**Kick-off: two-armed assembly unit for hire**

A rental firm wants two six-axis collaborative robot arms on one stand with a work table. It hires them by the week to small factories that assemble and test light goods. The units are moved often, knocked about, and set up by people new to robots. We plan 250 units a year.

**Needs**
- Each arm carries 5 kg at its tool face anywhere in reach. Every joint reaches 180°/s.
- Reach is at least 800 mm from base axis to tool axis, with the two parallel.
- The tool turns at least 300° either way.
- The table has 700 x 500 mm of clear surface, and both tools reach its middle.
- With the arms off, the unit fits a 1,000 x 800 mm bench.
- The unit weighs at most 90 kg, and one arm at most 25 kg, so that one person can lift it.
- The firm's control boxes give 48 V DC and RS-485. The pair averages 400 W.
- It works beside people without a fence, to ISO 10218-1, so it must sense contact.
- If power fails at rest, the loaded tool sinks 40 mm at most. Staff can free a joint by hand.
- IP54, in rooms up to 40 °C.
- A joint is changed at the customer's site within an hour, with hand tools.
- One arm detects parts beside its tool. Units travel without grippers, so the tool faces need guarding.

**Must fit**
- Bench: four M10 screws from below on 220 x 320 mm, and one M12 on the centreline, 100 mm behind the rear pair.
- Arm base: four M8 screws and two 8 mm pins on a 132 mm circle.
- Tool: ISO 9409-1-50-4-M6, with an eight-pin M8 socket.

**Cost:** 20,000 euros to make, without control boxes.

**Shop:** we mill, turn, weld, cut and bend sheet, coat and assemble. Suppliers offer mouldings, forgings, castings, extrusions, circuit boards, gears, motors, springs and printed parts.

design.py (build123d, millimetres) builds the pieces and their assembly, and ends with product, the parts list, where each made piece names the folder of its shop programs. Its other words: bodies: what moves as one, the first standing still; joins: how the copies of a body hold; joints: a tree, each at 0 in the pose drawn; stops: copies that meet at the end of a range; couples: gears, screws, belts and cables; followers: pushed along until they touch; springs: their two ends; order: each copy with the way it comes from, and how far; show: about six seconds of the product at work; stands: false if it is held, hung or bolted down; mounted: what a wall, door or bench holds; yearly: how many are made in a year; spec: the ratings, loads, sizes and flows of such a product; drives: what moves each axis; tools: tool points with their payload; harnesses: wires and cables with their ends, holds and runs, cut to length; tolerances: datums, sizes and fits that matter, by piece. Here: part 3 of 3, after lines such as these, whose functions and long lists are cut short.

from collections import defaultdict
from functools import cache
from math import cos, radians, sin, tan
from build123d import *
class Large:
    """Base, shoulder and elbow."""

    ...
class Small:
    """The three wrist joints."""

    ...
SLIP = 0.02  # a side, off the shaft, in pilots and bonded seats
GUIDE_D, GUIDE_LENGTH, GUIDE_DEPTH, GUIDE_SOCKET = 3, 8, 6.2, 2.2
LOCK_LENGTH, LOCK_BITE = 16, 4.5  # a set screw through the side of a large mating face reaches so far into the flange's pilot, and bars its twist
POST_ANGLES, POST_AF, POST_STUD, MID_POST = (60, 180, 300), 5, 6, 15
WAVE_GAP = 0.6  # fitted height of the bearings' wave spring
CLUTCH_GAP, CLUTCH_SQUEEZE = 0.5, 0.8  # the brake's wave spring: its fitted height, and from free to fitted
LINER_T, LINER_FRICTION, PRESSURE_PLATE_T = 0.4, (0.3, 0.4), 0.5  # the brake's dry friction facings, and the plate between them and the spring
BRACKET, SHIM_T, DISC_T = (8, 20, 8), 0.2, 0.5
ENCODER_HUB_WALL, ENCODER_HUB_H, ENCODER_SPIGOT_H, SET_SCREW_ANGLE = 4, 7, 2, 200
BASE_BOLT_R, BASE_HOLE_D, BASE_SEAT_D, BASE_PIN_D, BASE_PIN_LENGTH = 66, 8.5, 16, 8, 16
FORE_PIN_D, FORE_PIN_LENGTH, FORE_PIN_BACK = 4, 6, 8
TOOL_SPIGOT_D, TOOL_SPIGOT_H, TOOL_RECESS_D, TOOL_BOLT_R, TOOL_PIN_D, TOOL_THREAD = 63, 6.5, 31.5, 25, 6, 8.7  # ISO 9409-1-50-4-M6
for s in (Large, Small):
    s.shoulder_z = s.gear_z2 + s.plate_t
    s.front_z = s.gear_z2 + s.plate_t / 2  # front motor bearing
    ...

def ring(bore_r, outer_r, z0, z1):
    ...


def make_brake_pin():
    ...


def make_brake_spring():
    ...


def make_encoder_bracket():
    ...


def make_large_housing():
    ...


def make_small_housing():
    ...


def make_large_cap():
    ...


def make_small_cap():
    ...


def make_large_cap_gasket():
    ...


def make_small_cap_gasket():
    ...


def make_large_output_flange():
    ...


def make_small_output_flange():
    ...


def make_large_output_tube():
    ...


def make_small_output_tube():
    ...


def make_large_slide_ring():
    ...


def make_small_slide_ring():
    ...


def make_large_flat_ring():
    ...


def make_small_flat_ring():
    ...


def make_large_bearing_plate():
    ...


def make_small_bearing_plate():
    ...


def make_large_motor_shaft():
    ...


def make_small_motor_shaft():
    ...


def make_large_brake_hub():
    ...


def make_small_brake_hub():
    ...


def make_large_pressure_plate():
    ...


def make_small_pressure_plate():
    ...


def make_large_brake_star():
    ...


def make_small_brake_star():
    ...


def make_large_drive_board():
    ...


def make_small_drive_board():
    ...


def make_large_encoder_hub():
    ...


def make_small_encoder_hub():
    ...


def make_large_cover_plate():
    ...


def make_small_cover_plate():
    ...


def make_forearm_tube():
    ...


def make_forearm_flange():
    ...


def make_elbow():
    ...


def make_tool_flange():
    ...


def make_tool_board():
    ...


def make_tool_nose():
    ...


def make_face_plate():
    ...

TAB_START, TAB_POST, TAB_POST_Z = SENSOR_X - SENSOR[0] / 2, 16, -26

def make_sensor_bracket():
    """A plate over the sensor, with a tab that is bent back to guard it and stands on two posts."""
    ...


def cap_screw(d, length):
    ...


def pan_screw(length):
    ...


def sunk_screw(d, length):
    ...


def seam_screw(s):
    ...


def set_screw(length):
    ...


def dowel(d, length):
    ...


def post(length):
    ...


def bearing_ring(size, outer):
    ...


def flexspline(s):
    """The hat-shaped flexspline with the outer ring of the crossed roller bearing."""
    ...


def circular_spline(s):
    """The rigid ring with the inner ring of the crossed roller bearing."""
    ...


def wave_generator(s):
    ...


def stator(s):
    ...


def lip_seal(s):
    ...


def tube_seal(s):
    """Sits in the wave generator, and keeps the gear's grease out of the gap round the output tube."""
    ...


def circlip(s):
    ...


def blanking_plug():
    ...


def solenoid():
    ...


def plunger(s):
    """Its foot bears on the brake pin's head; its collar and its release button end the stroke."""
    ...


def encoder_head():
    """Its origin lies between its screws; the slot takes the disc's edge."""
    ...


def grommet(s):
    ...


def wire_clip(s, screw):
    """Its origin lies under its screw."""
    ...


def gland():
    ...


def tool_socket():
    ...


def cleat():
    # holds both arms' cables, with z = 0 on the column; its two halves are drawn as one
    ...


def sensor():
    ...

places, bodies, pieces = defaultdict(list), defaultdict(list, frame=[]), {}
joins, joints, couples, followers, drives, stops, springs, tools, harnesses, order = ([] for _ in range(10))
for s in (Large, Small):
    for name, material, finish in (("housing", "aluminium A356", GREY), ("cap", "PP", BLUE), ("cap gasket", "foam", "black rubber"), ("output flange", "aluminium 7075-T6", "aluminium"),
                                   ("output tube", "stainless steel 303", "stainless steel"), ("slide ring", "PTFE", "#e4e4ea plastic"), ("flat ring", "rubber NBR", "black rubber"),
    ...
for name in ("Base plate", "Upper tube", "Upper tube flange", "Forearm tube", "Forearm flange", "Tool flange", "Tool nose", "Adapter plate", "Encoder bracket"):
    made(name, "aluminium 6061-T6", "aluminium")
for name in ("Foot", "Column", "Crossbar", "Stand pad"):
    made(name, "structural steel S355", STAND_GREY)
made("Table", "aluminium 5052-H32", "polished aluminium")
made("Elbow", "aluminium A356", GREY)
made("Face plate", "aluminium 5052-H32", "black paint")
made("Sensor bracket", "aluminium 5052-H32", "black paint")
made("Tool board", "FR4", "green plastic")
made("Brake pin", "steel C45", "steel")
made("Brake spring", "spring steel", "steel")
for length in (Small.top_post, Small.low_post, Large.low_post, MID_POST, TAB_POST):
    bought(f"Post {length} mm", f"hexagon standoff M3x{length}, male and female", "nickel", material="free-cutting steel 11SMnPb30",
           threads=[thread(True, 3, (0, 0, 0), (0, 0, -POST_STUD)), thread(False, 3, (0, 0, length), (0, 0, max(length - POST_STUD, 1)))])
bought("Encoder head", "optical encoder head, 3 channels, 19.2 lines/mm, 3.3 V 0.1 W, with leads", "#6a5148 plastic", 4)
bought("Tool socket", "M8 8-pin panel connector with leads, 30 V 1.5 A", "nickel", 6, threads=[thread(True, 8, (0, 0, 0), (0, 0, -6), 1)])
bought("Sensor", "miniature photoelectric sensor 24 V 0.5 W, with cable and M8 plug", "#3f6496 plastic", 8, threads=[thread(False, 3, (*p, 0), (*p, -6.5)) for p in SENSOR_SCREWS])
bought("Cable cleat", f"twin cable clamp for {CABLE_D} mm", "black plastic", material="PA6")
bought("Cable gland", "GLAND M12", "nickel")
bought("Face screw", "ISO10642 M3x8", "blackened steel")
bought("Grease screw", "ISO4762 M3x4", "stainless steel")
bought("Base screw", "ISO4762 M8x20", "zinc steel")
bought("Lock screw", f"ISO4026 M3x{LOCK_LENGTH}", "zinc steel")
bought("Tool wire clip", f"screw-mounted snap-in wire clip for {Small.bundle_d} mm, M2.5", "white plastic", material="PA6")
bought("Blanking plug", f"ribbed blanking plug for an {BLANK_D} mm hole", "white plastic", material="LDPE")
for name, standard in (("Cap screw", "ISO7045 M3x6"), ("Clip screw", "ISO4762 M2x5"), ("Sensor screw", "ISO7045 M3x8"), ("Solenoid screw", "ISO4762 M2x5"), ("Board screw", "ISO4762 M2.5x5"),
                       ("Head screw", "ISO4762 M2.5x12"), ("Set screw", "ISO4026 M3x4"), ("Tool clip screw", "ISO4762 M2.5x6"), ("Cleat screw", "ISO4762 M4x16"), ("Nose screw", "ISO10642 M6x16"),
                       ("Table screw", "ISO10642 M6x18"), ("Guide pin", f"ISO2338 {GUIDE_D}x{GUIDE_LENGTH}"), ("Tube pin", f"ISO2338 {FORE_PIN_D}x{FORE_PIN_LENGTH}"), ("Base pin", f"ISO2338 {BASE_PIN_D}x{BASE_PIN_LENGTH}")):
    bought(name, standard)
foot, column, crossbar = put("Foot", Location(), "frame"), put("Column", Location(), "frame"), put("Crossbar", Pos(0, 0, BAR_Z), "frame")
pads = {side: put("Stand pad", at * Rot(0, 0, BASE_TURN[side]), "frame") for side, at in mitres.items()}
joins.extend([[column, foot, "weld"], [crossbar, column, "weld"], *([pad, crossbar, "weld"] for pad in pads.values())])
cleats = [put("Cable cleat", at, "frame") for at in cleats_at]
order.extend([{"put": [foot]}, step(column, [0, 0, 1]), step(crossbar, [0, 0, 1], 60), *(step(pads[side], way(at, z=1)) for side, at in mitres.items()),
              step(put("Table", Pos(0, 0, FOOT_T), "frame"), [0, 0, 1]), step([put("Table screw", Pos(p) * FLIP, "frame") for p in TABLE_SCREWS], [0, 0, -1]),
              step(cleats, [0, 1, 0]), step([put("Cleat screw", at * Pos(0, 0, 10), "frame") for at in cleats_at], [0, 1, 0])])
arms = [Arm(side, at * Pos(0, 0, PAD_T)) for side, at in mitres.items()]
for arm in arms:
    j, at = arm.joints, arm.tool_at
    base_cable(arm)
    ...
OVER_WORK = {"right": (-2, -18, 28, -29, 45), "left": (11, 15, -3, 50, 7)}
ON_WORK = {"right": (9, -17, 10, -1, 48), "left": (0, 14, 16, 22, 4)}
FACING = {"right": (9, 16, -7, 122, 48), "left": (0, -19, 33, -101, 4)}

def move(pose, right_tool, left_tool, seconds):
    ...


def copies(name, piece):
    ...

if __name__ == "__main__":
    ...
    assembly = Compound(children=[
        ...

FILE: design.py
        *copies("Elbow", make_elbow()),  # Elbow
        *copies("Forearm tube", make_forearm_tube()),  # Forearm tube
        *copies("Forearm flange", make_forearm_flange()),  # Forearm flange
        *copies("Tool flange", make_tool_flange()),  # Tool flange
        *copies("Tool board", make_tool_board()),  # Tool board
        *copies("Tool nose", make_tool_nose()),  # Tool nose
        *copies("Face plate", make_face_plate()),  # Face plate
        *copies("Sensor bracket", make_sensor_bracket()),  # Sensor bracket
        *copies("Brake pin", make_brake_pin()),  # Brake pin
        *copies("Brake spring", make_brake_spring()),  # Brake spring
        *copies("Encoder bracket", make_encoder_bracket()),  # Encoder bracket
        *copies("Large housing", make_large_housing()),  # Large housing
        *copies("Large cap", make_large_cap()),  # Large cap
        *copies("Large cap gasket", make_large_cap_gasket()),  # Large cap gasket
        *copies("Large output flange", make_large_output_flange()),  # Large output flange
        *copies("Large output tube", make_large_output_tube()),  # Large output tube
        *copies("Large slide ring", make_large_slide_ring()),  # Large slide ring
        *copies("Large flat ring", make_large_flat_ring()),  # Large flat ring
        *copies("Large bearing plate", make_large_bearing_plate()),  # Large bearing plate
        *copies("Large motor shaft", make_large_motor_shaft()),  # Large motor shaft
        *copies("Large brake hub", make_large_brake_hub()),  # Large brake hub
        *copies("Large brake star", make_large_brake_star()),  # Large brake star
        *copies("Large pressure plate", make_large_pressure_plate()),  # Large pressure plate
        *copies("Large drive board", make_large_drive_board()),  # Large drive board
        *copies("Large encoder hub", make_large_encoder_hub()),  # Large encoder hub
        *copies("Large cover plate", make_large_cover_plate()),  # Large cover plate
        *copies("Large flexspline", flexspline(Large)),  # Large flexspline
        *copies("Large circular spline", circular_spline(Large)),  # Large circular spline
        *copies("Large wave generator", wave_generator(Large)),  # Large wave generator
        *copies("Large stator", stator(Large)),  # Large stator
        *copies("Large rotor", ring(Large.rotor_seat_d / 2, Large.stator_bore_r - 0.5, Large.stack_z0, Large.stack_z1)),  # Large rotor
        *copies("Large motor bearing inner", bearing_ring(Large.bearing, False)),  # Large motor bearing inner
        *copies("Large motor bearing outer", bearing_ring(Large.bearing, True)),  # Large motor bearing outer
        *copies("Large tube bearing inner", bearing_ring(Large.tube_bearing, False)),  # Large tube bearing inner
        *copies("Large tube bearing outer", bearing_ring(Large.tube_bearing, True)),  # Large tube bearing outer
        *copies("Large lip seal", lip_seal(Large)),  # Large lip seal
        *copies("Large grommet", grommet(Large)),  # Large grommet
        *copies("Large wire clip", wire_clip(Large, 2)),  # Large wire clip
        *copies("Large preload washer", ring(Large.bearing[2] / 2 - 2.5, Large.bearing[2] / 2 - 0.2, -0.1, WAVE_GAP + 0.1)),  # Large preload washer
        *copies("Large friction washer", ring(Large.hub_r + 0.2, Large.hub_flange_r, -0.1, CLUTCH_GAP + 0.1)),  # Large friction washer
        *copies("Large brake liner", ring(Large.hub_r + 0.05, Large.hub_flange_r, 0, LINER_T)),  # Large brake liner
        *copies("Large circlip", circlip(Large)),  # Large circlip
        *copies("Large tube seal", tube_seal(Large)),  # Large tube seal
        *copies("Large magnet ring", ring(Large.hub_r, Large.hub_flange_r + 1, Large.magnet_z, Large.hub_top)),  # Large magnet ring
        *copies("Large encoder shim", ring(Large.tube_r + 1.55, Large.tube_r + ENCODER_HUB_WALL, 0, SHIM_T)),  # Large encoder shim
        *copies("Large code disc", ring(Large.tube_r + 1.5 + SLIP, Large.disc_r, 0, DISC_T)),  # Large code disc
        *copies("Large solenoid", solenoid()),  # Large solenoid
        *copies("Large plunger", plunger(Large)),  # Large plunger
        *copies("Large gear screw", cap_screw(Large.screw, Large.gear_screw_length)),  # Large gear screw
        *copies("Large flange screw", cap_screw(Large.screw, Large.screw_length)),  # Large flange screw
        *copies("Large seam screw", seam_screw(Large)),  # Large seam screw
        *copies("Small housing", make_small_housing()),  # Small housing
        *copies("Small cap", make_small_cap()),  # Small cap
        *copies("Small cap gasket", make_small_cap_gasket()),  # Small cap gasket
        *copies("Small output flange", make_small_output_flange()),  # Small output flange
        *copies("Small output tube", make_small_output_tube()),  # Small output tube
        *copies("Small slide ring", make_small_slide_ring()),  # Small slide ring
        *copies("Small flat ring", make_small_flat_ring()),  # Small flat ring
        *copies("Small bearing plate", make_small_bearing_plate()),  # Small bearing plate
        *copies("Small motor shaft", make_small_motor_shaft()),  # Small motor shaft
        *copies("Small brake hub", make_small_brake_hub()),  # Small brake hub
        *copies("Small brake star", make_small_brake_star()),  # Small brake star
        *copies("Small pressure plate", make_small_pressure_plate()),  # Small pressure plate
        *copies("Small drive board", make_small_drive_board()),  # Small drive board
        *copies("Small encoder hub", make_small_encoder_hub()),  # Small encoder hub
        *copies("Small cover plate", make_small_cover_plate()),  # Small cover plate
        *copies("Small flexspline", flexspline(Small)),  # Small flexspline
        *copies("Small circular spline", circular_spline(Small)),  # Small circular spline
        *copies("Small wave generator", wave_generator(Small)),  # Small wave generator
        *copies("Small stator", stator(Small)),  # Small stator
        *copies("Small rotor", ring(Small.rotor_seat_d / 2, Small.stator_bore_r - 0.5, Small.stack_z0, Small.stack_z1)),  # Small rotor
        *copies("Small motor bearing inner", bearing_ring(Small.bearing, False)),  # Small motor bearing inner
        *copies("Small motor bearing outer", bearing_ring(Small.bearing, True)),  # Small motor bearing outer
        *copies("Small tube bearing inner", bearing_ring(Small.tube_bearing, False)),  # Small tube bearing inner
        *copies("Small tube bearing outer", bearing_ring(Small.tube_bearing, True)),  # Small tube bearing outer
        *copies("Small lip seal", lip_seal(Small)),  # Small lip seal
        *copies("Small grommet", grommet(Small)),  # Small grommet
        *copies("Small wire clip", wire_clip(Small, 2)),  # Small wire clip
        *copies("Small preload washer", ring(Small.bearing[2] / 2 - 2.5, Small.bearing[2] / 2 - 0.2, -0.1, WAVE_GAP + 0.1)),  # Small preload washer
        *copies("Small friction washer", ring(Small.hub_r + 0.2, Small.hub_flange_r, -0.1, CLUTCH_GAP + 0.1)),  # Small friction washer
        *copies("Small brake liner", ring(Small.hub_r + 0.05, Small.hub_flange_r, 0, LINER_T)),  # Small brake liner
        *copies("Small circlip", circlip(Small)),  # Small circlip
        *copies("Small tube seal", tube_seal(Small)),  # Small tube seal
        *copies("Small magnet ring", ring(Small.hub_r, Small.hub_flange_r + 1, Small.magnet_z, Small.hub_top)),  # Small magnet ring
        *copies("Small encoder shim", ring(Small.tube_r + 1.55, Small.tube_r + ENCODER_HUB_WALL, 0, SHIM_T)),  # Small encoder shim
        *copies("Small code disc", ring(Small.tube_r + 1.5 + SLIP, Small.disc_r, 0, DISC_T)),  # Small code disc
        *copies("Small solenoid", solenoid()),  # Small solenoid
        *copies("Small plunger", plunger(Small)),  # Small plunger
        *copies("Small gear screw", cap_screw(Small.screw, Small.gear_screw_length)),  # Small gear screw
        *copies("Small flange screw", cap_screw(Small.screw, Small.screw_length)),  # Small flange screw
        *copies("Small seam screw", seam_screw(Small)),  # Small seam screw
        *copies("Post 8 mm", post(Small.top_post)),  # Post 8 mm
        *copies("Post 10 mm", post(Small.low_post)),  # Post 10 mm
        *copies("Post 12 mm", post(Large.low_post)),  # Post 12 mm
        *copies("Post 15 mm", post(MID_POST)),  # Post 15 mm
        *copies("Post 16 mm", post(TAB_POST)),  # Post 16 mm
        *copies("Encoder head", encoder_head()),  # Encoder head
        *copies("Tool socket", tool_socket()),  # Tool socket
        *copies("Sensor", sensor()),  # Sensor
        *copies("Cable cleat", cleat()),  # Cable cleat
        *copies("Cable gland", gland()),  # Cable gland
        *copies("Face screw", sunk_screw(3, 8)),  # Face screw
        *copies("Cap screw", pan_screw(6)),  # Cap screw
        *copies("Grease screw", cap_screw(3, 4)),  # Grease screw
        *copies("Clip screw", cap_screw(2, 5)),  # Clip screw
        *copies("Tool clip screw", cap_screw(2.5, 6)),  # Tool clip screw
        *copies("Tool wire clip", wire_clip(Small, 2.5)),  # Tool wire clip
        *copies("Blanking plug", blanking_plug()),  # Blanking plug
        *copies("Sensor screw", pan_screw(8)),  # Sensor screw
        *copies("Solenoid screw", cap_screw(2, 5)),  # Solenoid screw
        *copies("Board screw", cap_screw(2.5, 5)),  # Board screw
        *copies("Head screw", cap_screw(2.5, 12)),  # Head screw
        *copies("Set screw", set_screw(ENCODER_HUB_WALL)),  # Set screw
        *copies("Lock screw", set_screw(LOCK_LENGTH)),  # Lock screw
        *copies("Base screw", cap_screw(8, 20)),  # Base screw
        *copies("Cleat screw", cap_screw(4, 16)),  # Cleat screw
        *copies("Nose screw", sunk_screw(6, 16)),  # Nose screw
        *copies("Table screw", sunk_screw(6, 18)),  # Table screw
        *copies("Guide pin", dowel(GUIDE_D, GUIDE_LENGTH)),  # Guide pin
        *copies("Tube pin", dowel(FORE_PIN_D, FORE_PIN_LENGTH)),  # Tube pin
        *copies("Base pin", dowel(BASE_PIN_D, BASE_PIN_LENGTH)),  # Base pin
    ])

product = {
    "name": "Two UR5 collaborative arms on a T-stand",
    "yearly": 250,
    "pieces": pieces,
    "bodies": bodies,
    "joins": joins,
    "joints": joints,
    "stops": stops,
    "couples": couples,
    "followers": followers,
    "springs": springs,
    "drives": drives,
    "tools": tools,
    "harnesses": harnesses,
    "order": order,
    "tolerances": {"together": [["Forearm tube", "Elbow"], ["Forearm tube", "Forearm flange"]]},
    "stands": False,
    "mounted": [foot],  # screwed to a bench from below
    "show": [move(OVER_WORK, 0, -40, 1), move(ON_WORK, 0, -40, 0.8), move(ON_WORK, 360, -220, 2.2), move(OVER_WORK, 360, -220, 0.8), move(FACING, 180, -90, 1.6)],
    "spec": {"grams": 2 * 18400 + 42000, "volts": 48, "watts": 400, "ip": 54,
             "mates": [["Base plate-1", f"PCD {2 * BASE_BOLT_R}"], ["Tool flange-1", f"PCD {2 * TOOL_BOLT_R}"]]},
}
